# Two-wheel Arduino robot car kit

**Who and why**
- Learners from about ten years old, at school and at home, who build a small car and program it.
- We already make plug-in boards and hobby modules. The car should show them at work.

**Volume:** 10,000 a year.

**What it does**
- Follows black tape 19 mm wide on a light floor.
- Finds obstacles from 30 mm to 3 m over the half-circle ahead, without turning the car.
- Obeys an infrared remote and a phone by Bluetooth, beeps, and shows its battery voltage.
- Lets learners see the drive turning, and has a friendly face.

**Targets**
- At most 250 x 170 x 140 mm and 500 g, ready to run.
- At least 0.3 m/s on a level floor at nominal battery voltage.
- One hour's running on a charge.

**Must take**
- An Uno R3 controller (68.6 x 53.3 mm, 2.54 mm headers), with its USB port in reach on the finished car.
- A rechargeable block of IEC 6F22 size, up to 48.5 x 26.5 x 17.5 mm, 7.4 V and 650 mAh.

**Rough use**
- A hand leans on the middle of the car with 30 N.
- A plug is pushed home with 30 N.
- Wheels are pushed on or pulled with 100 N.
- The car drops 100 mm onto its wheels, or hits a wall at full speed.
- Both wheels are held while driven.
- The battery touches its contacts the wrong way round.
- None of these may do lasting harm.

**Surroundings:** dry rooms, smooth floors, 10 to 35 °C.

**Assembly:** the learner uses hand tools only, with no soldering or glue.

**Our shop:** plastics and rubber moulding, machining, sheet work, laser cutting, printing and board assembly. Regular suppliers do castings, springs, extrusions, and turned, stamped and headed parts.

## Design

## What the brief asks of the drive and frame

Two driven wheels steer by their difference in speed, and a third support carries the tail. I choose 65 mm wheels. 0.3 m/s then needs 88 rpm.

The hardest loads come from hands:

- **Leaning, 30 N.** Right above the axle this puts 15 N on each wheel, which is worse than at the car's middle.
- **Wheels, 100 N along the axle.** This must end on the case and never on a gear.
- **Held wheels.** The motors stall, so the electronics must bear the stall current.

## Main choices

| Question | Chosen | Alternative | Why it loses |
|---|---|---|---|
| Tail support | 16 mm ball caster | Swivelling wheel | It swings round on each reversal and kicks the tail off the line |
| Base | Flat cut plate | Moulded tray | Boards stand on their own pillars, so a large mould would have little to form |
| Drive | Own twin gearbox | Two bought gearmotors | Closed cases hide the gears, and common windings stall near 1 A, above a 0.6 A bridge |
| Reduction | Spur gears | Worm | A worm locks when a child pushes the car, and its teeth take the push |
| Gear layout | Folded on two shafts | One shaft per stage | Two more 12 mm steps add 24 mm of length |

## A plate that everything bolts to

The deck is 3 mm acrylic, 208 mm long and 98 mm wide, which leaves 6 mm to each tyre. The tail widens to about 136 mm. Without that, the receiver's outer hole, at x = 46, would have only 1.4 mm of edge.

With 30 N placed 60 mm behind the axle, on a span of 132 mm to the caster, the deck sees 982 N mm. Its section modulus is 98 x 3² / 6 = 147 mm³, so the stress is about 7 MPa.

The controller lies crosswise with its USB port to the left, just behind the top of the tyre. The battery sits behind it. The centre of mass comes about 40 mm behind the axle, so each driven wheel carries 3.9 N x 92/132 / 2 = 1.4 N.

## Gears that fold back on the axle

The motor is a size 130, rated 9,100 rpm at 6 V. The bridge leaves it 5.5 V, so it runs at 8,340 rpm. The ratio is 35/9 x (35/13)³ = 76, which gives 110 rpm and 0.37 m/s unloaded.

Three 35-to-13 steps alternate between a fixed pin and the axle, 12 mm apart. Only the last wheel is fast on the axle. A 33-tooth idler moves the motor rearward. Without it the motor would stand 11 mm from the gear pin, while its radius and the gear's add up to 19 mm.

| Per wheel | Needed | Available |
|---|---|---|
| Torque | 0.04 N m, where the tyre slips (1.4 N x 0.9 x 32.5 mm) | 1.83 mN m x 76 x 0.95⁵ = 0.108 N m |
| Stall current | 5.5 V / 12 ohm = 0.46 A; 0.54 A at the 6.5 V of a full battery | 0.6 A from the bridge, so no winding may measure under 10.9 ohm |

The last pinion carries 0.108 N m / 8.75 mm = 12 N. That is about 24 MPa at the tooth root, and under 30 on a full battery, against some 65 for acetal.

The case is 43 mm wide, with the motors in cups that reach further out. Windows in its front wall show the gears.

## A half-axle that takes hands and falls

Each 3 mm half-axle runs in a blind seat of the inner shell and a bearing in the cover. The wheel's mid-plane lies 41.5 mm outside that bearing, so 15 N gives 622 N mm and 235 MPa. For the drop I estimate about 490 MPa. The steel is therefore hardened to 34 HRC, good for about 900 MPa.

A push on the wheel ends on the seat's floor: 100 N on 4.5 mm² is 22 MPa. Where the axle's outer end meets the hub it is 100 N on 3.5 mm², 29 MPa. A pull ends on a headed collar against the cover, at about 11 MPa. ABS bears 40.

## A head that looks round

An ultrasonic module sees from 20 mm to about 4 m. A micro servo under the deck turns it 90° each way. The head weighs about 15 g. Reaching 200° a second in 0.05 s takes under 1 mN m, and the servo has 150.

The holder is a cat's face 52 mm wide, set on the servo's spline and kept by a screw. I estimate 24 N when the car hits a wall. At the 24 x 2.5 mm neck that gives 24 x 16 / 25 = 15 MPa.

## Following the tape

Five reflective sensors stand 15 mm apart, so 19 mm tape under the row always covers the middle of at least one. Pillars of 30 mm put them 6 mm above the floor.

## Power without traps

A shield stacked on the controller carries the bridge, a 5 V regulator and all module headers. Two transistors back to back switch the battery, worked by a small latching button. They also block a battery that touches its snaps reversed. A resettable fuse stands before them. The program describes the transistors and fuse in its comments but doesn't draw them.

The 5 V rail needs 0.7 A for a starting servo and 0.21 A for the rest. The regulator gives 1 A, under a tenth more, so the servo's start has to be measured.

There are 29 wires, all on plugs at the shield. The head's wires arch back in spiral wrap with slack for panning. The tracker's wires run under the gearbox and climb through a slot that passes their seven-way plug.

## How the pieces are made

| Piece | Material | Process | What it asks of the shape |
|---|---|---|---|
| Deck | Acrylic, 3 mm | Laser | Flat, with through holes only |
| Two shells, two covers | ABS | Injection moulding | Walls of 1.2 mm, 0.6° draft on deep faces, bosses cored from both sides |
| All gears | Acetal | Injection moulding | Rounded roots; pockets for gate stubs where faces run |
| Half-axles | 23MnB4 | Cold heading, rolled knurls, hardening | One collar, and a hub knurl that passes the bearing |
| Hubs | ABS | Injection moulding | Parting line under the tyre |
| Tyres | Natural rubber | Compression moulding | Hollow, on a loose core |
| Holder | ABS | Injection moulding | Slides for the spline socket and screw seat |
| Guard | Nylon (PA6) | Injection moulding | Slots in the roof and gaps at the foot, which need no slides |
| Shield, tracker | FR4 | Etched and soldered | Uno header pattern on the shield |

At 10,000 cars a year the moulds are well used. We buy the controller, servo, motors, modules, caster, battery and box, connectors and fasteners.

## Building and mending it

We build the gearbox, solder the boards and screw the guard to the shield from below. Each gearbox half is stacked with its shell on its back, then closed. Two spigots and two long screws join the halves.

The learner bolts the gearbox and caster to the deck, then mounts boards, tracker, head and wheels, and plugs in the wires. The gearbox is replaced whole.

## Check against the brief

| Target | Verdict |
|---|---|
| 250 x 170 x 140 mm | Met: 226 with the head turned aside, 150, and about 120 over the wires |
| 500 g | Met by estimate, about 400 g; to be weighed |
| 0.3 m/s | Met: 0.37 unloaded, and it takes some 1.3 N of drag to bring that down to 0.3 |
| One hour | To be tested: 650 mAh at an estimated 0.45 A is 1.4 h |
| 19 mm tape | Met by spacing; floors to be tested |
| 30 mm to 3 m, half-circle | Met ahead: 20 mm to about 4 m; to be tested at 90° to the right, where the voltmeter's wires stand near the beam |
| Remote, phone, beep, voltage | Met by bought modules |
| Our own boards and modules at work | Missed for the modules: before release ours must replace the bought ones wherever we make that kind, once their holes and pin order are compared with the deck's, the holder's and the shield's; the model still has the bought ones |
| Visible drive | Met by the front windows, though the servo hides much of the right-hand one from straight ahead |
| Friendly face | To be tested with children |
| Uno, USB, battery | Met; the battery room is 52.8 x 27.1 mm, and the block slides off its snaps and lifts out |
| 30 N lean | Met in deck, axle and gearbox: 7 MPa, some 20 at a hole's edge, of acrylic's 70; 235 of the axle's 900; and at most some 45 N on the two long gearbox screws together, 1 MPa on their threads. The shield, where the hand lands, is to be tested as for a plug |
| 30 N on a plug | To be tested; see below |
| 100 N on a wheel | Met at the contact faces: at most 29 MPa pushed, 11 MPa pulled; the bending of the cover's floor is to be tested, and so is the hub's grip on its knurl, which must hold the pull or get a screw |
| Drop, wall | To be tested: the neck has margin, 15 of 40 MPa, but the axle's 490 takes 9 mm of give (2 x 1.4 N x 100 mm / 31 N) and the hollow tyre has 3; that sum must be redone with axle and deck before release |
| Both wheels held | To be tested: the bridge rises an estimated 80 to 95 K in open air and more under its guard, and shuts down near 150 °C; each motor makes 2.5 W, 3.5 on a full battery, which its ABS cup must bear |
| Reversed battery | To be tested; the two transistors are there to block it |
| 10 to 35 °C | Open at the 5 V regulator: a sweeping servo on a full battery makes 3.4 V x 0.56 A = 1.9 W, and even at 60 K/W that is 114 K over the room, about its 150 °C limit; a switching type must replace it |
| Hand tools, no solder or glue | Met but for the wheels: the force that presses a hub onto its knurl, 0.2 to 0.3 mm oversize, is to be measured |

Left open, two chips on the shield could burn a child's finger: in a 35 °C room the bridge reaches 115 to 130 °C with both wheels held, and the regulator runs to its heat limit with the head held. A guard therefore stands over both. Its slots and the gaps at its foot are 2.5 mm wide, too narrow for a finger, and its roof clears the heat sink by 3.5 mm. It is nylon, because ABS would soften so near the chips. Before release the heat tests have to be run with the guard on, and they must show that it stays cool enough to touch itself.

These weak spots stay open:

- **Three pillars under the controller.** The fourth would stand over the gearbox. A 30 N push at that corner pulls about 55 N on one nylon screw, which bears some 150. If the plug test bends the board, that corner needs a plain rest.
- **The regulator.** If the head is held for long, it reaches its heat limit and cuts back. The switching type has to cure this too.
- **The tracker's wires.** They hang to about 4 mm above the floor and can catch on a sill. They hang lowest behind the gearbox, so they need clips under it and under the deck behind it, which the model lacks.

design.py (build123d, millimetres) builds the pieces and their assembly, and ends with product, the parts list, where each made piece names the folder of its shop programs. Its other words: bodies: what moves as one, the first standing still; joins: how the copies of a body hold; joints: a tree, each at 0 in the pose drawn; holds_by: the pair that keeps a setting, or hand, or load; couples: gears, screws, belts and cables; rolls: how it runs on the floor; cables: drawn only; order: each copy with the way it comes from, and how far; show: about six seconds of the product at work; along: threaded on before the wire is fixed; in_place: wound, tied or threaded where it sits; yearly: how many are made in a year; spec: the ratings, loads, sizes and flows of such a product; drives: what moves each axis; tools: tool points with their payload. Part 1 of 3:

FILE: design.py
"""Two-wheel Arduino robot car. X points to the car's left, Y to its tail; the origin lies on the floor under the axle."""

from math import acos, cos, degrees, pi, radians, sin, tan

from build123d import *


UP = (Align.CENTER, Align.CENTER, Align.MIN)
DOWN = (Align.CENTER, Align.CENTER, Align.MAX)
DRAFT = 0.6  # degrees, on the deep walls and bores of the mouldings
M3_HOLE = 3.2

# Wheels
WHEEL_R, TYRE_W, WHEEL_X = 32.5, 20, 65
TREAD_DEPTH, TREAD_BLOCKS = 0.9, 20
TYRE_WALL, BEAD_W = 1.9, 2  # the tyre is hollow
RIM_R, RIM_BAND_R, RIM_INSIDE_R = 26, 26.7, 24.7
BEAD_R = RIM_R - 0.55  # the beads are stretched 2 % onto the rim
RIM_HALF = TYRE_W / 2 - 0.2
DISH_R, DISH_MID_Z, DISH_EDGE_Z, DISH_T = 20.7, 4, 5, 1.7
HUB_BOSS_D, HUB_BOSS_END, HUB_BORE_END, HUB_GRIP = 6, -15, 2.2, 6
HUB_GUIDE, HUB_SEAT = 3.2, (2.76, 2.64)  # the bore that guides the axle, and the mouth and floor of the grip on its knurl
SPOKES, WINDOW_R, WINDOW_W = 6, (8.5, 18.3), (3.2, 11)
LUG_R, LUG_D, DIMPLE_R, DIMPLE_D = 5.3, 2.6, 16.5, 3.2
WHEEL_TURN = {1: 40, -1: 0}
AXLE_Z, AXLE_D, AXLE_BORE = WHEEL_R, 3, 3.1

# Deck
DECK_Z, DECK_T, DECK_HALF = 43.5, 3, 49
DECK_TOP = DECK_Z + DECK_T
NOSE_Y, SHOULDER_Y, SHOULDER_R = -56, -47, 10
WING_ROOT_Y, WING_X, WING_Y, TAIL_Y = 113, 68, 119, 152
TAIL_BEND = (49, 144)
CABLE_HOLE, CABLE_HOLE_D = (22.5, -38), 15
SLOT_X, SLOT_Y, SLOT_L, SLOT_W = 40, 97, 19, 9  # a seven-way plug goes through

# Gearbox case. Its pieces lie with X toward the tail, Y up from the axle and Z along the axle.
CASE_FRONT, CASE_REAR, CASE_LOW, CASE_TOP = -14, 52.5, -14, DECK_Z - AXLE_Z
CASE_SEAM, CASE_HALF, CASE_WALL, CASE_CORNER = 13, 21.5, 1.2, 2.2
SHELL_FLOOR, COVER_FLOOR = 1.6, 2  # they take the push and pull on a wheel
COVER_REAR, COVER_BOSS_END = 30.6, 23.5
WINDOW_LOW, WINDOW_HIGH, WINDOW_FROM, WINDOW_TO = -7.5, 6.5, 3.3, 19.2
EAR_X, EAR_Y, EAR_R, EAR_T = 26.5, 6, 4, 2
GUSSET_X, GUSSET_T, GUSSET_L = 3.5, 1, 4
AXLE_BOSS_D, PIN_PAD_D = 6.4, 9
SCREW_INSET, SCREW_BOSS_D, SCREW_SEAT, SCREW_PILOT, SCREW_HOLE = 3.1, 3.8, 19.5, 1.5, 2.2
# The upper screw stands forward of the idler
CASE_SCREWS = [(CASE_FRONT + SCREW_INSET, CASE_LOW + SCREW_INSET), (26.5, CASE_LOW + SCREW_INSET), (21, CASE_TOP - SCREW_INSET)]
TIE_SCREWS = CASE_SCREWS[:2]  # on the left, the lower two run on into the right shell and hold the halves together
PEG, PEG_D = (CASE_REAR - SCREW_INSET, CASE_TOP - SCREW_INSET), 2  # clocks the cover
SPIGOTS, SPIGOT_D = [(-7, 6), (47, -8.5)], 3  # on the left shell's back, they locate the right one
SEAT_FLOOR = 0.9  # under the blind seats of pins and axle
PIN_D, PIN_SEAT, PIN_BORE, GEAR_PIN_L, IDLER_PIN_L = 2, 1.97, 2.1, 20, 10  # pressed in the shell, and trapped by cover or motor

# Gear train: motor pinion, idler, three stepped gears and the output gear, 76 : 1, greased
MODULE, PRESSURE_ANGLE, DEDENDUM, ROOT_FILLET, BACKLASH, SHIFT = 0.5, 20, 1.35, 0.15, 0.1, 0.3
MOTOR_TEETH, IDLER_TEETH, WHEEL_TEETH, PINION_TEETH = 9, 33, 35, 13
TOOTH_FORMS = {  # profile shift and addendum in modules, and the backlash that comes off the tooth
    MOTOR_TEETH: (SHIFT, 1, 0), IDLER_TEETH: (0, 1.1, BACKLASH), WHEEL_TEETH: (-SHIFT, 1.1, BACKLASH), PINION_TEETH: (SHIFT, 1.1, 0)}
GEAR_FACE, GEAR_L, GEAR_PLAY, GEAR_START = 2.5, 6, 0.2, 4
GEAR_STEP = (GEAR_L + GEAR_PLAY) / 2
GATE_SINK, PIN_POCKET_D, RING_POCKET_D = 0.6, 2.6, 4.4  # pockets take the stubs of gates on faces that run
WEB_GATE_X, SLEEVE_GATE_X = 5, AXLE_BORE / 2 + 0.55
PIN_Y = MODULE * (WHEEL_TEETH + PINION_TEETH) / 2
IDLER_Y = PIN_Y + MODULE * ((WHEEL_TEETH + IDLER_TEETH) / 2 - SHIFT)
MOTOR_REACH, MOTOR_DIP = MODULE * ((IDLER_TEETH + MOTOR_TEETH) / 2 + SHIFT), -8  # the motor lies this many degrees under the gear line
MOTOR_AT = (IDLER_Y + MOTOR_REACH * cos(radians(MOTOR_DIP)), MOTOR_REACH * sin(radians(MOTOR_DIP)))
IDLER_ROOM = MODULE * (IDLER_TEETH + 4)
GEAR_RATIO = WHEEL_TEETH / MOTOR_TEETH * (WHEEL_TEETH / PINION_TEETH) ** 3

# Half-axle. A push on the wheel ends on the floor of its seat, a pull on its collar; the output gear is pressed up to that collar
AXLE_START, AXLE_CHAMFER = SEAT_FLOOR + 0.1, 0.3
AXLE_L = WHEEL_X + HUB_BORE_END - AXLE_START
COLLAR_D, COLLAR_T = 5, 1.2
OUTPUT_START, OUTPUT_FACE, OUTPUT_BORE = GEAR_START + 3 * GEAR_STEP, 3, 3.05
OUTPUT_L = CASE_HALF - COVER_FLOOR - GEAR_PLAY - COLLAR_T - OUTPUT_START
# Straight knurls of 0.5 pitch rise to 3.35 under the gear and to 2.95 under the hub, which passes the cover's bearing
GEAR_KNURL_D, HUB_KNURL_D = 3.1, 2.7
GEAR_KNURL = (OUTPUT_START + 0.5 - AXLE_START, OUTPUT_START + OUTPUT_L - 0.5 - AXLE_START)
HUB_KNURL = (AXLE_L - HUB_GRIP, AXLE_L - 1)

# Size 130 motor, with the 12 ohm winding that the bridge can stall
MOTOR_D, MOTOR_FLATS, MOTOR_L, MOTOR_CAP = 20.1, 15.1, 25, 5
MOTOR_RPM, MOTOR_VOLTS, MOTOR_OHMS, BRIDGE_VOLTS = 9100, 6, 12, 5.5  # its free speed at its rated voltage, and what the bridge gives it
MOTOR_BOSS_D, MOTOR_BOSS_H, MOTOR_SHAFT_D, MOTOR_SHAFT_L, MOTOR_TAB_X, MOTOR_TAB_L = 6.1, 1.6, 2, 9, 6.6, 3
MOTOR_TAB_T, MOTOR_TAB_W = 0.4, 2
WHEEL_RPM = MOTOR_RPM * BRIDGE_VOLTS / MOTOR_VOLTS / GEAR_RATIO
MOTOR_Z, MOTOR_PLAY, MOTOR_RIB_X = CASE_SEAM - 2, 0.1, 3  # its face lies in the shell, between four ribs
PINION_L, PINION_FLOOR, PINION_ROOM = 5.8, 0.8, 7  # the shaft is pressed down to the pinion's floor
CUP_PLAY, CUP_END = 0.8, MOTOR_Z + MOTOR_L + 0.2
CUP_TOP = CUP_END + CASE_WALL
CLIP_Y, CLIP_SLOT, CLIP_H = -7.4, 1.2, 3.2  # a fork on the cup pinches both leads

# SG90 servo
PAN_Y = -43
SERVO_L, SERVO_W, SERVO_MID, SERVO_UP, SERVO_DOWN = 22.6, 12.2, -5.3, 6.8, 15.9
SERVO_EARS, SERVO_EAR_T, SERVO_PITCH, SERVO_COLLAR_H, SERVO_LEAD_Z = 32.3, 2.5, 27.8, 4, -12
SPLINE_D, SPLINE_ROOT_D, SPLINE_TEETH, SPLINE_H, SPLINE_PLAY = 4.8, 4.3, 20, 3, 0.1
SERVO_Z = DECK_Z - SERVO_EAR_T
SPLINE_TOP = SERVO_UP + SERVO_COLLAR_H + SPLINE_H
SERVO_AMPS = {"sweeping": 0.35, "stalled": 0.7}
SERVO_SCREWS, SERVO_HOLE = [(SERVO_MID + s * SERVO_PITCH / 2, PAN_Y) for s in (-1, 1)], 2.4

# Cat-face holder and HC-SR04 ranger. They lie with Y up from the eyes and Z forward from the holder's back.
EYE_Z, FACE_SETBACK, FACE_T = 72.5, 10.5, 2.5
FACE_HALF, BROW_Y, BROW_X, CHIN_Y, NECK_X, FOOT_X, FOOT_Y, FOOT_T = 26, 16.8, 11.5, -16, 12, 15, -19, 3.2
NECK_R = 0.9
EAR_CURVE = [(17, 18.2), (22.5, 19.5), (25.3, 18.5), (25.9, 14.5), (24.8, 9.5)]
EYE_X, EYE_D, CAN_D, CAN_H = 13, 16.3, 16, 12
RANGER_L, RANGER_W, RANGER_T, RANGER_PINS_Y, CRYSTAL_Y = 45, 20, 1.4, 7.8, -6.8
RANGER_HOLES = [(x, y) for x in (-20.5, 20.5) for y in (-8.5, 8.5)]
SOCKET_D, SOCKET_DEPTH, SOCKET_WEB = 7.6, 2.7, 1.2
SOCKET_TOP = SERVO_Z + SPLINE_TOP - EYE_Z

# 2.54 mm headers, sockets and plugs
PITCH, PIN, BOARD_T, PIN_HOLE, TAIL = 2.54, 0.64, 1.6, 1, 2.8
PIN_GRIP = PIN - 0.06  # contacts are sprung this far closed
BAR_H, PIN_H, SOCKET_H, PLUG_H, ELBOW_H, CONTACT_DEPTH = 2.5, 8.5, 8.5, 14, 3.6, 7
XH_PITCH, XH_H, XH_FLOOR, XH_PLUG_H = 2.5, 7, 1.5, 7.5
NYLON_H, STUD_L = 5, 6
RAISED_Z = DECK_TOP + NYLON_H  # underside of the boards on nylon pillars

# Uno R3 outline, holes and header rows, from the corner by the power jack
UNO_CORNER = (33, 73)
UNO_OUTLINE = [(0, 0), (66, 0), (66, 2.5), (68.6, 5.1), (68.6, 37.8), (66, 40.4), (66, 51.8), (64.5, 53.3), (0, 53.3)]
UNO_HOLES = [(14, 2.5), (66, 7.6), (66, 35.6), (15.2, 50.8)]
USB_AT, USB_SIZE = (1.7, 38.1), (16, 12, 10.8)
UNO_ROWS = [(10, 18.8, 50.8), (8, 45.72, 50.8), (8, 27.94, 2.54), (6, 50.8, 2.54)]
STACK_H = 11.4  # from the controller's top to the shield's underside
STACK_TAIL = BOARD_T + STACK_H - SOCKET_H + CONTACT_DEPTH  # the pins bottom before the shield meets the USB socket
SHIELD_Z = RAISED_Z + BOARD_T + STACK_H

# Through-hole parts of the shield: reference: (piece, pins, x and y of pin 1, direction of the row)
SERVO_ROWS_X, SERVO_ROWS_STEP, SERVO_ROWS_Y = 20.8, 11.5, 47.1
ANALOG_X, ANALOG_Y, SENSOR_X, CONFIG_Y = 46.6, 6.7, 47.3, 37.3
SHIELD_PARTS = {
    **{f"J{1 + k}": (f"Stacking socket {n}", n, x, y, 0) for k, (n, x, y) in enumerate(UNO_ROWS)},
    **{f"J{10 + 4 * row + k}": (f"{colour} header 4", 4, SERVO_ROWS_X + k * SERVO_ROWS_STEP, SERVO_ROWS_Y - row * PITCH, 0)
       for row, colour in enumerate(("Blue", "Red", "Black")) for k in range(4)},
    **{f"J{22 + row}": (f"{colour} header 8", 8, ANALOG_X, ANALOG_Y + row * PITCH, 0) for row, colour in enumerate(("Blue", "Red", "Black"))},
    "J25": ("Black header 4", 4, SENSOR_X + PITCH, 29.6, 0),  # ranger
    "J26": ("Black header 3", 3, SENSOR_X, 24.9, 0),  # infrared receiver
    "J27": ("Black header 3", 3, SENSOR_X, 20.9, 0),  # buzzer
    "J28": ("Black header 4", 4, SENSOR_X, 16.4, 0),  # I2C
    "J29": ("Black header 3", 3, 13.6, 51.3, -90),  # voltmeter
    **{f"J{30 + k}": ("Black header 2", 2, SENSOR_X + k * PITCH, CONFIG_Y, -90) for k in range(6)},  # motor signal jumpers
    "J36": ("Red header 2", 2, 9.6, 51.3, -90),  # motor supply jumper
    **{f"J{37 + k}": ("Black header 2", 2, 57.5 + k * PITCH, 24.2, -90) for k in range(2)},  # second serial port
    **{f"J{39 + k}": (f"{colour} header 2", 2, 34.5 + k * PITCH, 9.6, -90) for k, colour in enumerate(("Yellow", "Black", "Red"))},
    "J42": ("Serial socket 6", 6, 64.3, 39, -90),  # Bluetooth
    "J43": ("Serial socket 4", 4, 64.3, 23.4, -90),
    **{f"J{44 + 2 * i + k}": ("Motor socket", 2, x, y, -90) for i, y in enumerate((19.6, 29)) for k, x in enumerate((5.2, 12.6))},
    "J48": ("Battery socket", 2, 11.2, 5.4, 90),
    "J49": ("Terminal block", 2, 3.6, 4, 90),
    "SW1": ("Power switch", 3, 2, 47.2, 0),  # and a second row for its other pole
}
PART_PITCH = {"Motor socket": XH_PITCH, "Battery socket": XH_PITCH, "Terminal block": 5, "Power switch": 2}
TERMINAL_H, TERMINAL_PIN, TERMINAL_HOLE, TERMINAL_SINK = 10, 1, 1.3, 2.2
TERMINAL_SCREW, TERMINAL_SCREW_L = 2.5, 2.7
SWITCH_ROWS, SWITCH_H, BUTTON_RANGE = 4.5, 5, [-0.7, 1.5]  # latched on at 0; pressed further, it lets go and rises
JUMPERS = [f"J{k}" for k in range(30, 37)]
DRIVER_AT, DRIVER_H = (32.7, 26.5), 2.5
SHIELD_CAPACITORS = {"C1": (19.7, 26.3), "C2": (19.7, 35.9)}
REGULATOR_AT = (35.7, 17.1)

# Guard that keeps fingers off the driver chip and the regulator
GUARD_AT, GUARD_SIZE, GUARD_WALL, GUARD_FOOT, GUARD_SLOT = (32.7, 24.6), (18.6, 26, 11.5), 1.5, 3, 2.5
GUARD_BOSSES = [(0, 10.3), (-6.3, -10.3)]  # from its middle
GUARD_SCREWS = [(GUARD_AT[0] + x, GUARD_AT[1] + y) for x, y in GUARD_BOSSES]

# Line tracker, from the middle between its pillars
TRACKER_Y, PILLAR_X, TRACKER_PILLAR_H, PILLAR_AF = -26, 29.5, 30, 4.7
TRACKER_Z = DECK_Z - TRACKER_PILLAR_H - BOARD_T
TRACKER_L, TRACKER_W, TRACKER_REAR, TRACKER_CORNER, TRACKER_SLOT_X, TRACKER_SLOT_L = 82, 27, 3.4, 4, 24.4, 19
SENSOR_PITCH, SENSOR_Y, SENSOR_SIZE, SENSOR_PINS = 15, -18.5, (4.5, 8.7, 5.6), (2.3, 3)
SENSORS = [(k * SENSOR_PITCH, SENSOR_Y) for k in range(-2, 3)]
TRACKER_HEADER, TRIMMER_AT = (-3 * PITCH, -3), (24, -9)
TRIMMER_PINS = [(-PITCH, 1.3), (0, -1.3), (PITCH, 1.3)]

# Small modules, each from its first pillar
METER_AT, METER_PITCH, METER_HEADER, DISPLAY_Y, DISPLAY_SIZE = (-41, -40), 33, (-PITCH, 27.8), 14.7, (14, 22.5, 7)
RECEIVER_AT, RECEIVER_PITCH, RECEIVER_HEADER, RECEIVER_EYE = (37, 131), 9, (4.5 + PITCH, -14), (4.5, -7)
BUZZER_AT, BUZZER_HEADER, SOUNDER_Y = (-40, 132), (PITCH, -11), 10
RADIO_L, RADIO_W, RADIO_T = 37.5, 16, 1.2

# Battery block at the largest size of IEC 6F22 (PP3), its box and the ball caster. A thinner block hangs on its snaps
BATTERY_Y, BATTERY_SIZE, SNAP_PITCH, SNAP_H = 103, (48.5, 26.5, 17.5), 12.7, 3
SNAP_STUD_D, SNAP_CUP_D, SNAP_GRIP, SNAP_RIVET_D, SNAP_RIVET_L = 5.7, 8.4, 2, 2.5, 2.2
SNAP_YS = PLUS_Y, MINUS_Y = SNAP_PITCH / 2, -SNAP_PITCH / 2  # the battery's plus is the stud, so it can't be snapped in reversed
BOX_SIZE, BOX_ROOM, BOX_FLOOR, BOX_CLIP = (55.2, 29.7, 17), (52.8, 27.1), 2.6, 12
BOX_SINK = 0.6  # the screws' heads lie this far under the battery
BOX_SCREWS = [(x, y) for x in (-11, 11) for y in (-10, 10)]
CASTER_Y, CASTER_X, CASTER_PILLAR_H, CASTER_FLANGE_T, BALL_D = 132, 20, 20, 1, 16
CASTER_H = DECK_Z - CASTER_PILLAR_H

# Wires and the spiral wraps round them: start, middle and end of each wrap, and its bore
WIRE_D, WIRE_PITCH, WRAP_T, WRAP_PITCH, WRAP_GAP = 1.3, 1.4, 0.5, 6, 0.7
HEAD_WRAP = ((-11, -22, 109), (-10.5, 0, 113.5), (-10, 21, 115.5), 5.5)
SHORT_WRAP = ((-10, 32, 115), (-9.5, 39, 113.8), (-9, 46, 111.5), 5.5)
TAIL_WRAP = ((38, 62, 76), (31, 50, 90), (24, 44, 102), 4.4)

NYLON_PILLARS = [
    *[(UNO_CORNER[0] - x, UNO_CORNER[1] - y) for x, y in UNO_HOLES[:3]],  # the fourth hole, over the gearbox, stays empty
    *[(METER_AT[0], METER_AT[1] + y) for y in (0, METER_PITCH)],
    *[(RECEIVER_AT[0] + x, RECEIVER_AT[1]) for x in (0, RECEIVER_PITCH)],
    BUZZER_AT,
]
EAR_BOLTS = [(s * EAR_X, EAR_Y) for s in (1, -1)]
TRACKER_BOLTS = [(s * PILLAR_X, TRACKER_Y) for s in (1, -1)]
CASTER_BOLTS = [(s * CASTER_X, CASTER_Y) for s in (1, -1)]
BOX_BOLTS = [(x, BATTERY_Y + y) for x, y in BOX_SCREWS]


def polar(r, angle):
    return r * cos(radians(angle)), r * sin(radians(angle))


def row(pins, pitch=PITCH):
    return [(k * pitch, 0) for k in range(pins)]


def half_section(points):
    """A closed outline of (radius, height) points, to be revolved about Z."""
    with BuildSketch(Plane.XZ) as section:
        with BuildLine():
            Polyline(*points, close=True)
        make_face()
    return section.sketch


def cored_hole(d, depth, lead=0.3):
    """The section of a moulded hole that runs down from z = 0: d across at its middle, with draft and a lead-in."""
    lean = depth / 2 * tan(radians(DRAFT))
    return half_section([(0, 0), (d / 2 + lean + lead, 0), (d / 2 + lean, -lead), (d / 2 - lean, -depth), (0, -depth)])


def core_pin(d, depth, lead=0.3):
    with BuildPart() as pin:
        revolve(cored_hole(d, depth, lead))
    return pin.part


# ---------------------------------------------------------------- deck


def make_deck():
    with BuildPart() as deck:
        with BuildSketch() as plan:
            with BuildLine():
                ThreePointArc((-DECK_HALF, SHOULDER_Y), (0, NOSE_Y), (DECK_HALF, SHOULDER_Y))
                tail = ThreePointArc((-TAIL_BEND[0], TAIL_BEND[1]), (0, TAIL_Y), TAIL_BEND)
                for s, t in ((1, 1), (-1, 0)):
                    Polyline((s * DECK_HALF, SHOULDER_Y), (s * DECK_HALF, WING_ROOT_Y), (s * WING_X, WING_Y))
                    TangentArc(tail @ t, (s * WING_X, WING_Y), tangent=s * (tail % t))
            make_face()
            for y, radius in ((SHOULDER_Y, SHOULDER_R), (WING_ROOT_Y, 3), (WING_Y, 2)):
                fillet([v for v in plan.vertices() if abs(v.Y - y) < 0.01], radius)
            with Locations((SERVO_MID, PAN_Y)):
                Rectangle(SERVO_L + 0.4, SERVO_W + 0.4, mode=Mode.SUBTRACT)
            with Locations(CABLE_HOLE):
                Circle(CABLE_HOLE_D / 2, mode=Mode.SUBTRACT)
            with Locations((SLOT_X, SLOT_Y), (-SLOT_X, SLOT_Y)):
                SlotOverall(SLOT_L, SLOT_W, rotation=90, mode=Mode.SUBTRACT)
            with Locations(*NYLON_PILLARS, *EAR_BOLTS, *TRACKER_BOLTS, *CASTER_BOLTS, *BOX_BOLTS):
                Circle(M3_HOLE / 2, mode=Mode.SUBTRACT)
            with Locations(*SERVO_SCREWS):
                Circle(SERVO_HOLE / 2, mode=Mode.SUBTRACT)
        extrude(amount=DECK_T)
    return deck.part


# ---------------------------------------------------------------- gearbox


def case_outline(front, rear, inset=0.0):
    with BuildSketch(Plane.XY.offset(CASE_SEAM)) as outline:
        with Locations(((front + rear) / 2, (CASE_LOW + CASE_TOP) / 2)):
            RectangleRounded(rear - front - 2 * inset, CASE_TOP - CASE_LOW - 2 * inset, CASE_CORNER - inset)
    return outline.sketch


def wall_bosses(spots, d, z):
    """Round bosses that run out into the nearest wall or corner of the case."""
    with BuildSketch(Plane.XY.offset(z)) as bosses:
        for x, y in spots:
            out = -1 if x < CASE_FRONT + d else 1 if x > CASE_REAR - d else 0
            with Locations((x + out * d / 2, y + (d if y > 0 else -d) / 2)):
                if out:
                    RectangleRounded(2 * d, 2 * d, d / 2)
                else:
                    SlotOverall(2 * d, d, rotation=90)
    return bosses.sketch


def gear_window(end):
    """The opening in the front wall, from the seam to the height end."""
    lean = abs(end - CASE_SEAM) * tan(radians(2 * DRAFT))
    with BuildSketch(Plane.YZ.offset(CASE_FRONT - 1)) as window:
        with BuildLine():
            Polyline((WINDOW_LOW, CASE_SEAM), (WINDOW_HIGH, CASE_SEAM), (WINDOW_HIGH - lean, end), (WINDOW_LOW + lean, end), close=True)
        make_face()
    return window.sketch


def motor_outline(grow, z=0.0, at=(0, 0)):
    with BuildSketch(Plane.XY.offset(z)) as outline:
        with Locations(at):
            Circle((MOTOR_D + grow) / 2)
            Rectangle(2 * MOTOR_D, MOTOR_FLATS + grow, mode=Mode.INTERSECT)
    return outline.sketch


def pinion_room():
    """Cored from the shell's back, up to the lip that centres the motor's boss."""
    with BuildPart() as room:
        with Locations(Location((*MOTOR_AT, 0), (180, 0, 0))):
            add(core_pin(PINION_ROOM, MOTOR_Z - MOTOR_BOSS_H))
    return room.part


def gear_shell(tie_hole):
    depth, seat_h = CASE_SEAM - SHELL_FLOOR, MOTOR_Z - SHELL_FLOOR
    flats, rib_l, lead = MOTOR_FLATS + 2 * MOTOR_PLAY, 6, 0.6
    with BuildPart() as collar:  # the motor stands on it; it is open toward the idler
        with BuildSketch(Plane.XY.offset(MOTOR_Z)):
            with Locations(MOTOR_AT):
                Circle(PINION_ROOM / 2 + CASE_WALL)
        extrude(amount=-seat_h, taper=-DRAFT)
        with BuildSketch(Plane.XY.offset(SHELL_FLOOR)):
            with Locations(MOTOR_AT):
                Rectangle(CASE_REAR - MOTOR_AT[0], CASE_WALL, align=(Align.MIN, Align.CENTER))
        extrude(amount=seat_h, taper=DRAFT)
        with Locations((IDLER_Y, 0, MOTOR_Z)):
            add(core_pin(IDLER_ROOM, seat_h), mode=Mode.SUBTRACT)
    with BuildPart() as ribs:  # they clock the motor by its flats
        with BuildSketch(Plane.XY.offset(SHELL_FLOOR)):
            with Locations(MOTOR_AT):
                with GridLocations(2 * MOTOR_RIB_X, flats + rib_l - 2 * seat_h * tan(radians(DRAFT)), 2, 2):
                    Rectangle(CASE_WALL, rib_l)
        extrude(amount=depth, taper=DRAFT)
        with BuildSketch(Plane.XY.offset(CASE_SEAM)):
            with Locations(MOTOR_AT):
                Rectangle(MOTOR_D, flats + 2 * lead)
        extrude(amount=-lead, taper=45, mode=Mode.SUBTRACT)
    with BuildPart() as room:
        extrude(case_outline(CASE_FRONT, CASE_REAR, CASE_WALL), -depth, taper=DRAFT)
        extrude(wall_bosses([*CASE_SCREWS, PEG], SCREW_BOSS_D, CASE_SEAM), -depth, taper=-DRAFT, mode=Mode.SUBTRACT)
        add([collar.part, ribs.part], mode=Mode.SUBTRACT)
    with BuildPart() as shell:
        extrude(case_outline(CASE_FRONT, CASE_REAR), -CASE_SEAM, taper=DRAFT)
        add([room.part, pinion_room()], mode=Mode.SUBTRACT)
        with Locations((*MOTOR_AT, MOTOR_Z)):
            CounterSinkHole((MOTOR_BOSS_D + MOTOR_PLAY) / 2, MOTOR_BOSS_D / 2 + 0.35, 2 * MOTOR_BOSS_H, 90)
        extrude(gear_window(WINDOW_FROM), 2 * CASE_WALL + 1, dir=(1, 0, 0), mode=Mode.SUBTRACT)
        boss_h = GEAR_START - GEAR_PLAY
        for y, bore in ((0, AXLE_BORE), (PIN_Y, PIN_SEAT), (IDLER_Y, PIN_SEAT)):
            with Locations((y, 0, 0)):
                Cone(bore / 2 + CASE_WALL + 0.2, bore / 2 + CASE_WALL + 0.1, boss_h, align=UP)
            with Locations((y, 0, boss_h)):
                CounterSinkHole(bore / 2, bore / 2 + 0.3, boss_h - SEAT_FLOOR, 90)
        for at in (*CASE_SCREWS, PEG):  # cored from both faces
            d = tie_hole if at in TIE_SCREWS else PEG_D + 0.1 if at == PEG else SCREW_PILOT
            with Locations((*at, CASE_SEAM), Location((*at, 0), (180, 0, 0))):
                add(core_pin(d, CASE_SEAM / 2, 0.2), mode=Mode.SUBTRACT)
    return shell.part


def make_left_shell():
    with BuildPart() as shell:
        add(gear_shell(SCREW_HOLE))
        with Locations(*SPIGOTS):
            Cylinder(SPIGOT_D / 2, SHELL_FLOOR, align=DOWN)
        chamfer(shell.edges().group_by(Axis.Z)[0], 0.3)
    return shell.part


def make_right_shell():
    with BuildPart() as shell:
        add(mirror(gear_shell(SCREW_PILOT), Plane.XY, mode=Mode.PRIVATE))
        with Locations(*SPIGOTS):
            CounterSinkHole(SPIGOT_D / 2 + 0.05, SPIGOT_D / 2 + 0.35, SHELL_FLOOR, 90)
    return shell.part


def make_left_cover():
    inside = CASE_HALF - COVER_FLOOR
    room_rear = MOTOR_AT[0] - (MOTOR_D + CUP_PLAY) / 2
    with BuildPart() as room:
        extrude(case_outline(CASE_FRONT, room_rear, CASE_WALL), inside - CASE_SEAM, taper=DRAFT)
        extrude(wall_bosses(CASE_SCREWS, SCREW_BOSS_D + 0.4, inside), CASE_SEAM - inside, taper=DRAFT, mode=Mode.SUBTRACT)
        extrude(wall_bosses(CASE_SCREWS, 2 * SCREW_INSET, inside), SCREW_SEAT - CASE_WALL - inside, taper=DRAFT, mode=Mode.SUBTRACT)
    with BuildPart() as ear:  # it is bolted to the deck
        with BuildSketch(Plane.XZ.offset(-CASE_TOP)):
            with BuildLine():
                Polyline((EAR_Y - EAR_R, EAR_X), (EAR_Y - EAR_R - 1, CASE_SEAM), (EAR_Y + EAR_R + 1, CASE_SEAM), (EAR_Y + EAR_R, EAR_X))
                RadiusArc((EAR_Y - EAR_R, EAR_X), (EAR_Y + EAR_R, EAR_X), EAR_R + 0.01)
            make_face()
            with Locations((EAR_Y, EAR_X)):
                Circle(M3_HOLE / 2, mode=Mode.SUBTRACT)
        extrude(amount=EAR_T + 0.5, dir=(0, -1, 0))
        split(bisect_by=Plane((0, CASE_TOP - EAR_T, EAR_X), z_dir=(0, 1, -tan(radians(DRAFT)))))
    with BuildPart() as gussets:  # one on each side of the bolt's head
        with BuildSketch(Plane.XY.offset(CASE_HALF)):
            with Locations((EAR_Y, CASE_TOP - EAR_T / 2)):
                with GridLocations(2 * GUSSET_X, 1, 2, 1):
                    Rectangle(GUSSET_T, GUSSET_L + EAR_T / 2, align=(Align.CENTER, Align.MAX))
        extrude(amount=GUSSET_L + EAR_T / 4, taper=DRAFT)
        split(bisect_by=Plane((0, CASE_TOP - EAR_T - GUSSET_L, CASE_HALF), z_dir=(0, 1, -1)))
    with BuildPart() as cover:
        extrude(case_outline(CASE_FRONT, COVER_REAR), CASE_HALF - CASE_SEAM, taper=DRAFT)
        extrude(case_outline(PIN_Y, CASE_REAR), CASE_WALL, taper=DRAFT)
        extrude(motor_outline(CUP_PLAY + 2 * CASE_WALL, CASE_SEAM, MOTOR_AT), CUP_TOP - CASE_SEAM, taper=DRAFT)
        add([ear.part, gussets.part])
        add(room.part, mode=Mode.SUBTRACT)
        extrude(motor_outline(CUP_PLAY, CASE_SEAM, MOTOR_AT), CUP_END - CASE_SEAM, taper=DRAFT, mode=Mode.SUBTRACT)
        chamfer(cover.faces().sort_by(Axis.Z)[0].inner_wires().sort_by(Axis.X)[-1].edges(), 0.4)
        extrude(gear_window(WINDOW_TO), 2 * CASE_WALL + 1, dir=(1, 0, 0), mode=Mode.SUBTRACT)
        with BuildSketch(Plane.XY.offset(CASE_HALF)):  # axle bearing, and the pad over the gear pin
            Circle(AXLE_BOSS_D / 2)
            with Locations((PIN_Y, 0)):
                Circle(PIN_PAD_D / 2)
        extrude(amount=COVER_BOSS_END - CASE_HALF)
        fillet(cover.edges().filter_by_position(Axis.Z, COVER_BOSS_END - 0.01, COVER_BOSS_END + 0.01).filter_by(GeomType.CIRCLE), 0.4)
        with Locations((PIN_Y, -2, COVER_BOSS_END)):
            Cylinder(1.7, 0.3, align=DOWN, mode=Mode.SUBTRACT)
        pin_boss, pad_floor = GEAR_START + 2 * (GEAR_L + GEAR_PLAY), COVER_BOSS_END - CASE_WALL - 0.3
        with Locations((PIN_Y, 0, inside)):
            Cone(PIN_PAD_D / 2 - CASE_WALL + 0.1, PIN_PAD_D / 2 - CASE_WALL, pad_floor - inside, align=UP, mode=Mode.SUBTRACT)
        with Locations((PIN_Y, 0, pin_boss)):
            Cone(2.1, 2.2, pad_floor - pin_boss, align=UP)
        with Locations(Location((PIN_Y, 0, pin_boss), (180, 0, 0))):
            CounterSinkHole(PIN_BORE / 2, PIN_BORE / 2 + 0.3, SEAT_FLOOR + GEAR_PIN_L + GEAR_PLAY - pin_boss, 90)
        with Locations(Location((0, 0, inside), (180, 0, 0))):
            CounterSinkHole(AXLE_BORE / 2, AXLE_BORE / 2 + 0.3, COVER_BOSS_END - inside, 90)
        with Locations(*[(x, y, CASE_HALF) for x, y in CASE_SCREWS]):
            Cone(2, 2.05, CASE_HALF - SCREW_SEAT, align=DOWN, mode=Mode.SUBTRACT)
        with Locations(*[(x, y, CASE_SEAM) for x, y in CASE_SCREWS]):
            Cone(SCREW_HOLE / 2 + 0.08, SCREW_HOLE / 2, SCREW_SEAT - CASE_SEAM, align=UP, mode=Mode.SUBTRACT)
        with Locations((*PEG, CASE_SEAM)):
            Cone(PEG_D / 2 - 0.1, PEG_D / 2, 2, align=DOWN)
        with BuildSketch(Plane.XY.offset(CUP_END)):  # the motor's rear bearing and terminals come through
            with Locations(MOTOR_AT):
                Circle(MOTOR_BOSS_D / 2 + 0.1)
                with GridLocations(2 * MOTOR_TAB_X, 1, 2, 1):
                    SlotOverall(4, 2, rotation=90)
        extrude(amount=CASE_WALL, mode=Mode.SUBTRACT)
        with BuildSketch(Plane.XY.offset(CUP_TOP)):
            with Locations((MOTOR_AT[0], MOTOR_AT[1] + CLIP_Y)):
                with GridLocations(CLIP_SLOT + CASE_WALL, 1, 2, 1):
                    Rectangle(CASE_WALL, 2 * CASE_WALL)
        extrude(amount=CLIP_H, taper=DRAFT)
    return cover.part


def make_right_cover():
    with BuildPart() as cover:
        add(mirror(make_left_cover(), Plane.XY, mode=Mode.PRIVATE))
    return cover.part


def gear_outline(teeth, z=0.0):
    """Involute teeth with rounded roots, the first one on +X."""
    shift, addendum, thinning = TOOTH_FORMS[teeth]
    pitch_r = MODULE * teeth / 2
    base_r = pitch_r * cos(radians(PRESSURE_ANGLE))
    tip_r, root_r = pitch_r + (shift + addendum) * MODULE, pitch_r + (shift - DEDENDUM) * MODULE
    thickness = MODULE * (pi / 2 + 2 * shift * tan(radians(PRESSURE_ANGLE))) - thinning

    def involute(r):
        roll = acos(min(base_r / r, 1))
        return tan(roll) - roll

    def half_tooth(r):
        return degrees(thickness / 2 / pitch_r + involute(pitch_r) - involute(r))

    flank = [(r, half_tooth(r)) for r in (base_r, (base_r + tip_r) / 2, tip_r)]
    foot = flank[0][1] + degrees(ROOT_FILLET / (root_r + ROOT_FILLET))
    with BuildLine() as tooth:
        for s in (-1, 1):
            ThreePointArc(*[polar(r, s * half) for r, half in flank])
            Line(polar(root_r + ROOT_FILLET, s * flank[0][1]), polar(base_r, s * flank[0][1]))
            RadiusArc(polar(root_r, s * foot), polar(root_r + ROOT_FILLET, s * flank[0][1]), -s * ROOT_FILLET)
        CenterArc((0, 0), tip_r, -flank[2][1], 2 * flank[2][1])
        CenterArc((0, 0), root_r, foot, 360 / teeth - 2 * foot)
    with BuildSketch(Plane.XY.offset(z)) as outline:
        make_face([edge.rotate(Axis.Z, 360 * k / teeth) for k in range(teeth) for edge in tooth.edges()])
    return outline.sketch


def gate_pocket(d):
    """Room for a gate's stub, from z = 0 up."""
    with BuildPart() as pocket:
        Cone(d / 2 + 0.1, d / 2, GATE_SINK, align=UP)
    return pocket.part


def make_motor_pinion():
    with BuildPart() as pinion:
        extrude(gear_outline(MOTOR_TEETH), PINION_L)
        with Locations((0, 0, PINION_L)):
            CounterSinkHole((MOTOR_SHAFT_D - 0.06) / 2, MOTOR_SHAFT_D / 2 + 0.2, PINION_L - PINION_FLOOR, 90)
    return pinion.part


def make_idler():
    length = MOTOR_Z - GEAR_PLAY - GEAR_START  # the motor's face keeps it on its pin
    with BuildPart() as idler:
        extrude(gear_outline(IDLER_TEETH), GEAR_FACE)
        Cone(2.2, 2.05, length, align=UP)
        with Locations(Rot(180, 0, 0)):
            CounterSinkHole(PIN_BORE / 2, PIN_BORE / 2 + 0.3, length, 90)
    return idler.part


def make_stepped_gear():
    with BuildPart() as gear:
        extrude(gear_outline(WHEEL_TEETH), GEAR_FACE)
        extrude(gear_outline(PINION_TEETH, GEAR_FACE), GEAR_L - GEAR_FACE)
        with Locations(Rot(180, 0, 0)):
            CounterSinkHole(PIN_BORE / 2, PIN_BORE / 2 + 0.3, GEAR_L, 90)
        with Locations((WEB_GATE_X, 0)):
            add(gate_pocket(PIN_POCKET_D), mode=Mode.SUBTRACT)
    return gear.part


def make_axle_gear():
    """The stepped gear that turns freely on the axle; its sleeve, which clears the axle, reaches down to the shell's boss."""
    with BuildPart() as gear:
        extrude(gear_outline(WHEEL_TEETH), GEAR_FACE)
        extrude(gear_outline(PINION_TEETH, GEAR_FACE), GEAR_L - GEAR_FACE)
        Cone(2.5, 2.55, GEAR_STEP, align=DOWN)
        Cone(AXLE_BORE / 2 + 0.15, AXLE_BORE / 2, GEAR_STEP, align=DOWN, mode=Mode.SUBTRACT)
        with Locations((SLEEVE_GATE_X, 0, -GEAR_STEP)):
            add(gate_pocket(PIN_POCKET_D), mode=Mode.SUBTRACT)
        with Locations(Location((0, 0, GEAR_L), (180, 0, 0))):  # the output gear's ring gate turns in this one
            add(gate_pocket(RING_POCKET_D), mode=Mode.SUBTRACT)
        with Locations((0, 0, GEAR_L - GATE_SINK)):
            CounterSinkHole(AXLE_BORE / 2, AXLE_BORE / 2 + 0.3, GEAR_L - GATE_SINK, 90)
    return gear.part


def make_output_gear():
    with BuildPart() as gear:
        extrude(gear_outline(WHEEL_TEETH), OUTPUT_FACE)
        Cone(3.1, 3, OUTPUT_L, align=UP)
        with Locations((0, 0, OUTPUT_L)):
            CounterSinkHole(OUTPUT_BORE / 2, OUTPUT_BORE / 2 + 0.3, OUTPUT_L, 90)
    return gear.part


def axle_profile():
    """Radius and length from the inner end; the knurls are drawn at the diameter that they are rolled on."""
    r, gear, hub, c = AXLE_D / 2, GEAR_KNURL_D / 2, HUB_KNURL_D / 2, AXLE_CHAMFER
    collar = OUTPUT_START + OUTPUT_L - AXLE_START
    return [
        (0, 0), (r - c, 0), (r, c), (r, GEAR_KNURL[0] - c), (gear, GEAR_KNURL[0]), (gear, collar), (COLLAR_D / 2, collar),
        (COLLAR_D / 2, collar + COLLAR_T), (r, collar + COLLAR_T), (r, HUB_KNURL[0] - 3 * c), (hub, HUB_KNURL[0] - 2 * c),
        (hub, AXLE_L - c), (hub - c, AXLE_L), (0, AXLE_L)]


def make_axle():
    with BuildPart() as axle:
        revolve(half_section(axle_profile()))
    return axle.part


def make_motor():
    with BuildPart() as motor:
        extrude(motor_outline(0), MOTOR_CAP - MOTOR_L)
        fillet(motor.faces().sort_by(Axis.Z)[-1].edges(), 0.9)
        extrude(motor_outline(-1, MOTOR_CAP - MOTOR_L), -MOTOR_CAP)
        Cylinder(MOTOR_BOSS_D / 2, MOTOR_BOSS_H, align=UP)
        Cylinder(MOTOR_SHAFT_D / 2 + 0.02, 2 * MOTOR_BOSS_H + 2, mode=Mode.SUBTRACT)
        with Locations((0, 0, -MOTOR_L)):
            Cylinder(MOTOR_BOSS_D / 2, MOTOR_TAB_L / 2, align=DOWN)
            with GridLocations(2 * MOTOR_TAB_X, 1, 2, 1):
                Box(MOTOR_TAB_T, MOTOR_TAB_W, MOTOR_TAB_L, align=DOWN)
    return motor.part


def make_motor_shaft():
    with BuildPart() as shaft:
        with Locations((0, 0, MOTOR_SHAFT_L)):
            Cylinder(MOTOR_SHAFT_D / 2, MOTOR_SHAFT_L + MOTOR_BOSS_H + 0.9, align=DOWN)
        chamfer(shaft.edges().group_by(Axis.Z)[-1], 0.2)
    return shaft.part


def make_motor_capacitor():
    """Ceramic disc that lies on the motor's cup, with a lead along each terminal; the origin is on the motor's axis."""
    disc_y, disc_t, lead, span = 5.8, 2, 0.5, 2 * MOTOR_TAB_X + MOTOR_TAB_T
    with BuildPart() as capacitor:
        with Locations((0, disc_y)):
            Cylinder(2.5, disc_t, align=UP)
        fillet(capacitor.edges().filter_by(GeomType.CIRCLE), 0.6)
        with BuildSketch(Plane.XY.offset((disc_t - lead) / 2)):
            RectangleRounded(span + 2 * lead, 2 * disc_y + lead, 3 * lead)
            RectangleRounded(span, 2 * disc_y - lead, 2 * lead, mode=Mode.SUBTRACT)
            split(bisect_by=Plane.XZ.offset(MOTOR_TAB_W / 2), keep=Keep.BOTTOM)
        extrude(amount=lead)
    return capacitor.part


def dowel(length):
    with BuildPart() as pin:
        Cylinder(PIN_D / 2, length, align=UP)
        chamfer(pin.edges().filter_by(GeomType.CIRCLE), 0.2)
    return pin.part


def make_gear_pin():
    return dowel(GEAR_PIN_L)


def make_idler_pin():
    return dowel(IDLER_PIN_L)


# ---------------------------------------------------------------- wheels


def spoke_windows(grow, z):
    (r0, r1), (w0, w1) = WINDOW_R, WINDOW_W
    with BuildSketch() as window:
        Polygon((r0 - grow, -w0 / 2 - grow * 0.7), (r1 + grow, -w1 / 2 - grow * 1.5), (r1 + grow, w1 / 2 + grow * 1.5), (r0 - grow, w0 / 2 + grow * 0.7), align=None)
        fillet(window.vertices(), 1.2 + grow)
    with BuildSketch(Plane.XY.offset(z)) as windows:
        with PolarLocations(0, SPOKES, start_angle=180 / SPOKES):
            add(window.sketch)
    return windows.sketch


def make_hub():
    band = TYRE_W / 2 - BEAD_W  # the tyre's beads sit on both sides of a raised band
    back, pocket = DISH_MID_Z - DISH_T, DISH_EDGE_Z + 1.4  # the back of the dish, and the end of the hollow behind the flare
    with BuildPart() as ribs:
        with BuildSketch(Plane.XY.offset(pocket + 0.3)):
            with PolarLocations(16.5, SPOKES):
                Rectangle(19, 1.3)
        extrude(amount=-pocket - RIM_HALF, taper=DRAFT)
        revolve(half_section([(7.5, back + 0.5), (7.5, -0.2), (RIM_INSIDE_R + 0.4, 1 - RIM_HALF), (RIM_INSIDE_R + 0.4, pocket + 0.2),
                              (RIM_INSIDE_R - 1.2, pocket + 0.2), (DISH_R + 0.6, DISH_EDGE_Z - DISH_T + 0.3)]), mode=Mode.INTERSECT)
    with BuildPart() as marks:  # six shallow panels in the flare of the rim
        revolve(half_section([(DISH_R + 0.5, DISH_EDGE_Z), (RIM_INSIDE_R + 0.5, RIM_HALF), (DISH_R, RIM_HALF), (DISH_R, DISH_EDGE_Z)]))
        with BuildSketch(Plane.XY.offset(DISH_EDGE_Z + 2)):
            with PolarLocations(DISH_R + 1.5, SPOKES, start_angle=180 / SPOKES):
                Rectangle(4, 9)
        extrude(amount=RIM_HALF, mode=Mode.INTERSECT)
    with BuildPart() as hub:
        revolve(half_section([
            (0, DISH_MID_Z), (7, DISH_MID_Z), (DISH_R, DISH_EDGE_Z), (RIM_INSIDE_R, RIM_HALF), (RIM_R - 0.02, RIM_HALF), (RIM_R, band),
            (RIM_BAND_R - 0.15, band), (RIM_BAND_R, 0), (RIM_BAND_R - 0.15, -band), (RIM_R, -band), (RIM_R - 0.02, -RIM_HALF),
            (RIM_INSIDE_R + 0.1, -RIM_HALF), (RIM_INSIDE_R - 0.1, pocket), (RIM_INSIDE_R - 0.9, pocket),
            (DISH_R + 0.8, DISH_EDGE_Z - DISH_T), (7, back), (HUB_BOSS_D / 2 + 0.2, back), (HUB_BOSS_D / 2, HUB_BOSS_END), (0, HUB_BOSS_END)]))
        add(ribs.part)
        revolve(half_section([(6.8, back + 0.3), (8.1, back + 0.3), (8, -0.6), (6.9, -0.6)]))  # the ring that joins the ribs
        with BuildPart(mode=Mode.PRIVATE) as borders:
            extrude(spoke_windows(0.9, back), 2 * DISH_T + 1)
            revolve(half_section([(7, DISH_MID_Z - 0.5), (7, DISH_MID_Z + 0.5), (DISH_R + 1, DISH_EDGE_Z + 0.5), (DISH_R + 1, DISH_EDGE_Z - 0.5)]), mode=Mode.INTERSECT)
        add(borders.part)
        extrude(spoke_windows(0, back - 0.2), 2 * DISH_T + 1, mode=Mode.SUBTRACT)
        add(marks.part, mode=Mode.SUBTRACT)
        for radius, d, floor in ((LUG_R, LUG_D, DISH_MID_Z - 0.7), (DIMPLE_R, DIMPLE_D, DISH_EDGE_Z - 1)):
            with Locations((0, 0, floor)):
                with PolarLocations(radius, SPOKES):
                    Cone(d / 2 - 0.2, d / 2 + 0.2, 1.5, align=UP, mode=Mode.SUBTRACT)
        with Locations(Location((0, 0, HUB_BOSS_END), (180, 0, 0))):
            add(core_pin(HUB_GUIDE, HUB_BORE_END - HUB_BOSS_END - HUB_GRIP), mode=Mode.SUBTRACT)
        with Locations((0, 0, HUB_BORE_END - HUB_GRIP)):
            Cone(HUB_SEAT[0] / 2 + 0.15, HUB_SEAT[1] / 2, 0.4, align=UP, mode=Mode.SUBTRACT)
        with Locations((0, 0, HUB_BORE_END)):
            Cone(HUB_SEAT[0] / 2, HUB_SEAT[1] / 2, HUB_GRIP, align=DOWN, mode=Mode.SUBTRACT)
    return hub.part


def tyre_section(radius, half, shoulder):
    with BuildSketch(Plane.XZ) as section:
        with Locations((BEAD_R, 0)):
            Rectangle(radius - BEAD_R, 2 * half, align=(Align.MIN, Align.CENTER))
        fillet(section.vertices().group_by(Axis.X)[-1], shoulder)
    return section.sketch


def make_tyre():
    floor = WHEEL_R - TREAD_DEPTH
    half = TYRE_W / 2
    with BuildPart() as block:  # a cross bar that widens round a six-sided pocket
        with BuildSketch(Plane.YZ.offset(floor - 3)):
            side = [(2.2, -half), (2.2, -5.4), (3.9, -2.8), (3.9, 2.8), (2.2, 5.4), (2.2, half)]
            Polygon(*side, *[(-y, -z) for y, z in side], align=None)
            Polygon((0, -4), (2, -1.8), (2, 1.8), (0, 4), (-2, 1.8), (-2, -1.8), align=None, mode=Mode.SUBTRACT)
        extrude(amount=5)
        revolve(tyre_section(WHEEL_R, half - 0.6, 2.4), mode=Mode.INTERSECT)
    with BuildPart() as tyre:
        revolve(tyre_section(floor, half, 2.6))
        with PolarLocations(0, TREAD_BLOCKS, start_angle=180 / TREAD_BLOCKS):
            add(block.part)
        revolve(tyre_section(floor - TYRE_WALL, half - BEAD_W, 1), mode=Mode.SUBTRACT)
    return tyre.part


# ---------------------------------------------------------------- head


def spline_outline(play, plane):
    """The 20-tooth, 4.8 mm output spline of a micro servo."""
    with BuildSketch(plane) as outline:
        Polygon(*[polar(((SPLINE_ROOT_D if k % 2 else SPLINE_D) + play) / 2, 180 * k / SPLINE_TEETH) for k in range(2 * SPLINE_TEETH)], align=None)
    return outline.sketch

def make_holder():
    pan = Plane((0, SOCKET_TOP, -FACE_SETBACK), x_dir=(1, 0, 0), z_dir=(0, 1, 0))
    foot_l = FACE_SETBACK + SOCKET_D / 2 + 1
    lean = foot_l * tan(radians(DRAFT))
    with BuildPart() as holder:
        with BuildSketch() as face:
            with BuildLine():
                Line((0, BROW_Y), (BROW_X, BROW_Y))
                Spline((BROW_X, BROW_Y), *EAR_CURVE)
                Spline(EAR_CURVE[-1], (FACE_HALF, 2), (25.2, -5.5), (20.5, -12.7), (NECK_X, CHIN_Y))
                Polyline((NECK_X, CHIN_Y), (FOOT_X, FOOT_Y + 0.6), (FOOT_X, FOOT_Y), (0, FOOT_Y))
                mirror(about=Plane.YZ)
            make_face()
            fillet([v for v in face.vertices() if abs(v.Y - CHIN_Y) < 0.01], NECK_R)
        extrude(amount=FACE_T)
        for z, half, thin in ((0, FOOT_X - 1.2, 0), (-foot_l, SOCKET_D, lean)):
            with BuildSketch(Plane.XY.offset(z)):
                with Locations((0, FOOT_Y + FOOT_T / 2)):
                    Trapezoid(2 * half, FOOT_T - 2 * thin, 55)
        loft()
        with BuildSketch(pan):
            Circle(SOCKET_D / 2)
        extrude(amount=-SOCKET_DEPTH)
        extrude(spline_outline(SPLINE_PLAY, pan), -SOCKET_DEPTH, mode=Mode.SUBTRACT)
        with Locations(pan.offset(SOCKET_WEB + 1)):
            CounterBoreHole(1.1, 2.2, 1, SOCKET_WEB + 1)
        with BuildSketch():
            with GridLocations(2 * EYE_X, 1, 2, 1):
                Circle(EYE_D / 2)
            with Locations(*RANGER_HOLES):
                Circle(0.85)
            with Locations((0, RANGER_PINS_Y)):
                Rectangle(10.2, 3.2)
            with Locations((0, CRYSTAL_Y)):
                SlotOverall(11, 4.8)
        extrude(amount=FACE_T, mode=Mode.SUBTRACT)
    return holder.part


def make_servo_case():
    top = SERVO_UP + SERVO_COLLAR_H
    with BuildPart() as case:
        with BuildSketch(Plane.XY.offset(-SERVO_DOWN)):
            with Locations((SERVO_MID, 0)):
                RectangleRounded(SERVO_L, SERVO_W, 0.6)
        extrude(amount=SERVO_UP + SERVO_DOWN)
        with BuildSketch(*[Plane.XY.offset(z) for z in (-10.2, 3.6)]):  # seams between floor, middle and lid
            with Locations((SERVO_MID, 0)):
                Rectangle(SERVO_L + 1, SERVO_W + 1)
                Rectangle(SERVO_L - 0.5, SERVO_W - 0.5, mode=Mode.SUBTRACT)
        extrude(amount=0.25, mode=Mode.SUBTRACT)
        with BuildSketch():
            with Locations((SERVO_MID, 0)):
                RectangleRounded(SERVO_EARS, SERVO_W, 1)
                with GridLocations(SERVO_PITCH, 1, 2, 1):
                    Circle(0.85, mode=Mode.SUBTRACT)
        extrude(amount=SERVO_EAR_T)
        with BuildSketch(Plane.XY.offset(SERVO_UP)):
            Circle(5.8)
            with Locations((-6.6, 0)):
                Circle(2.8)
        extrude(amount=SERVO_COLLAR_H)
        with Locations((0, 0, top)):
            Hole(SPLINE_D / 2 + 0.05, 2)
        with Locations((SERVO_MID + SERVO_L / 2, 0, SERVO_LEAD_Z)):
            Box(3, 3 * WIRE_PITCH + 0.4, WIRE_D + 0.4, mode=Mode.SUBTRACT)
    return case.part


def make_servo_output():
    with BuildPart() as output:
        extrude(spline_outline(0, Plane.XY.offset(SPLINE_TOP)), -SPLINE_H)
        with Locations((0, 0, SPLINE_TOP - SPLINE_H)):
            Cylinder(SPLINE_D / 2, 2, align=DOWN)
        with Locations((0, 0, SPLINE_TOP)):
            Hole(0.75, SPLINE_H + 1)
    return output.part


RANGER_HEADER = (1.5 * PITCH, RANGER_PINS_Y)


def make_ranger_board():
    with BuildPart() as board:
        with BuildSketch():
            Rectangle(RANGER_L, RANGER_W)
            with Locations(*RANGER_HOLES):
                Circle(0.85, mode=Mode.SUBTRACT)
            with Locations(*[(RANGER_HEADER[0] - x, RANGER_PINS_Y) for x, _ in row(4)]):
                Circle(PIN_HOLE / 2, mode=Mode.SUBTRACT)
        extrude(amount=-RANGER_T)
    return board.part


def make_transducer():
    with BuildPart() as can:
        Cylinder(CAN_D / 2, CAN_H, align=UP)
        fillet(can.edges().group_by(Axis.Z)[-1], 0.4)
        with Locations((0, 0, CAN_H)):
            Hole(CAN_D / 2 - 1.5, CAN_H - 3)
        with Locations((0, 0, 3)):
            Cone(1.5, 3.5, 4, align=UP)  # the horn on the piezo disc
    return can.part


def make_transducer_mesh():
    radius = CAN_D / 2 - 1.5
    with BuildPart() as mesh:
        with BuildSketch():
            Circle(radius)
            with Locations(*[spot for spot in GridLocations(1.5, 1.5, 8, 8).local_locations if spot.position.length < radius - 0.9]):
                Rectangle(1.1, 1.1, mode=Mode.SUBTRACT)
        extrude(amount=0.2)
    return mesh.part


def make_crystal():
    with BuildPart() as crystal:
        with BuildSketch():
            SlotOverall(10.4, 4.2)
        extrude(amount=3.4)
        fillet(crystal.edges().group_by(Axis.Z)[-1], 0.5)
    return crystal.part


def make_small_chip():
    with BuildPart() as chip:
        Box(4, 8.7, 1.5, align=UP)
        with GridLocations(1, 1.27, 1, 7):
            Box(6, 0.4, 0.6, align=UP)
    return chip.part


# ---------------------------------------------------------------- boards and their connectors


def uno_outline():
    with BuildSketch() as outline:
        Polygon(*UNO_OUTLINE, align=None)
        fillet(outline.vertices(), 0.8)
    return outline.sketch


def shield_pins(ref):
    piece, pins, x, y, angle = SHIELD_PARTS[ref]
    spots = [polar(k * PART_PITCH.get(piece, PITCH), angle) for k in range(pins)]
    return [(x + dx, y + dy + step) for step in ((0, SWITCH_ROWS) if piece == "Power switch" else (0,)) for dx, dy in spots]


def shield_hole(ref):
    return TERMINAL_HOLE if SHIELD_PARTS[ref][0] == "Terminal block" else PIN_HOLE


def make_shield():
    with BuildPart() as board:
        with BuildSketch():
            add(uno_outline())
            with Locations(*GUARD_SCREWS):
                Circle(SCREW_HOLE / 2, mode=Mode.SUBTRACT)
            for hole in (PIN_HOLE, TERMINAL_HOLE):
                with Locations(*[spot for ref in SHIELD_PARTS if shield_hole(ref) == hole for spot in shield_pins(ref)]):
                    Circle(hole / 2, mode=Mode.SUBTRACT)
        extrude(amount=BOARD_T)
    return board.part


def tracker_outline():
    with BuildSketch() as outline:
        with Locations((0, TRACKER_REAR - TRACKER_W / 2)):
            RectangleRounded(TRACKER_L, TRACKER_W, TRACKER_CORNER)
        with GridLocations(2 * TRACKER_SLOT_X, 1, 2, 1):
            SlotOverall(TRACKER_SLOT_L, M3_HOLE, mode=Mode.SUBTRACT)
    return outline.sketch


def make_tracker():
    with BuildPart() as board:
        with BuildSketch():
            add(tracker_outline())
            with Locations(*SENSORS):
                with GridLocations(*SENSOR_PINS, 2, 2):
                    Circle(PIN_HOLE / 2, mode=Mode.SUBTRACT)
            for at, pins in ((TRACKER_HEADER, row(7)), (TRIMMER_AT, TRIMMER_PINS)):
                with Locations(at):
                    with Locations(*pins):
                        Circle(PIN_HOLE / 2, mode=Mode.SUBTRACT)
        extrude(amount=BOARD_T)
    return board.part


def make_line_sensor():
    """ITR9909 reflective sensor, looking down."""
    with BuildPart() as sensor:
        Box(*SENSOR_SIZE, align=DOWN)
        with Locations((0, 0, -SENSOR_SIZE[2])):
            with GridLocations(1, 4.2, 1, 2):
                Cylinder(1.5, 0.8, align=UP, mode=Mode.SUBTRACT)
        with GridLocations(*SENSOR_PINS, 2, 2):
            Box(0.5, 0.5, TAIL, align=UP)
    return sensor.part


def make_trimmer():
    with BuildPart() as trimmer:
        Box(7, 6.8, 5.2, align=UP)
        with Locations((0, 0, 5.2)):
            Hole(1.7, 0.3)
            Box(2.8, 0.7, 2, mode=Mode.SUBTRACT)
            Box(0.7, 2.8, 2, mode=Mode.SUBTRACT)
        with Locations(*TRIMMER_PINS):
            Cylinder(0.25, TAIL, align=DOWN)
    return trimmer.part


def pin_header(pins):
    with BuildPart() as header:
        with BuildSketch():
            with Locations(*row(pins)):
                RegularPolygon(PITCH / 2 + 0.15, 8, major_radius=False, rotation=22.5)
            with Locations(((pins - 1) * PITCH / 2, 0)):
                Rectangle(pins * PITCH - 0.04, PITCH - 0.04, mode=Mode.INTERSECT)
        extrude(amount=BAR_H)
        with Locations(*[(x, y, -TAIL) for x, y in row(pins)]):
            Box(PIN, PIN, TAIL + PIN_H, align=UP)
    return header.part


def elbow_header(pins, tail=TAIL):
    """Right-angle header; its pins point along +Y."""
    with BuildPart() as header:
        with Locations(((pins - 1) * PITCH / 2, 0)):
            Box(pins * PITCH, PITCH, BAR_H - 0.3, align=UP)
        with Locations(*[(x, y, -tail) for x, y in row(pins)]):
            Box(PIN, PIN, tail + ELBOW_H + PIN / 2, align=UP)
        with Locations(*[(x, PIN_H / 2, ELBOW_H) for x, _ in row(pins)]):
            Box(PIN, PIN_H, PIN)
    return header.part


def pin_socket(pins, tail=TAIL):
    with BuildPart() as socket:
        with Locations(((pins - 1) * PITCH / 2, 0)):
            Box(pins * PITCH, PITCH - 0.04, SOCKET_H, align=UP)
        with Locations(*row(pins)):
            Box(PIN, PIN, tail, align=DOWN)
        with Locations(*[(x, y, SOCKET_H) for x, y in row(pins)]):
            Box(PIN_GRIP, PIN_GRIP, CONTACT_DEPTH, align=DOWN, mode=Mode.SUBTRACT)
            Cone(0.5, 0.9, 0.5, align=DOWN, mode=Mode.SUBTRACT)
    return socket.part
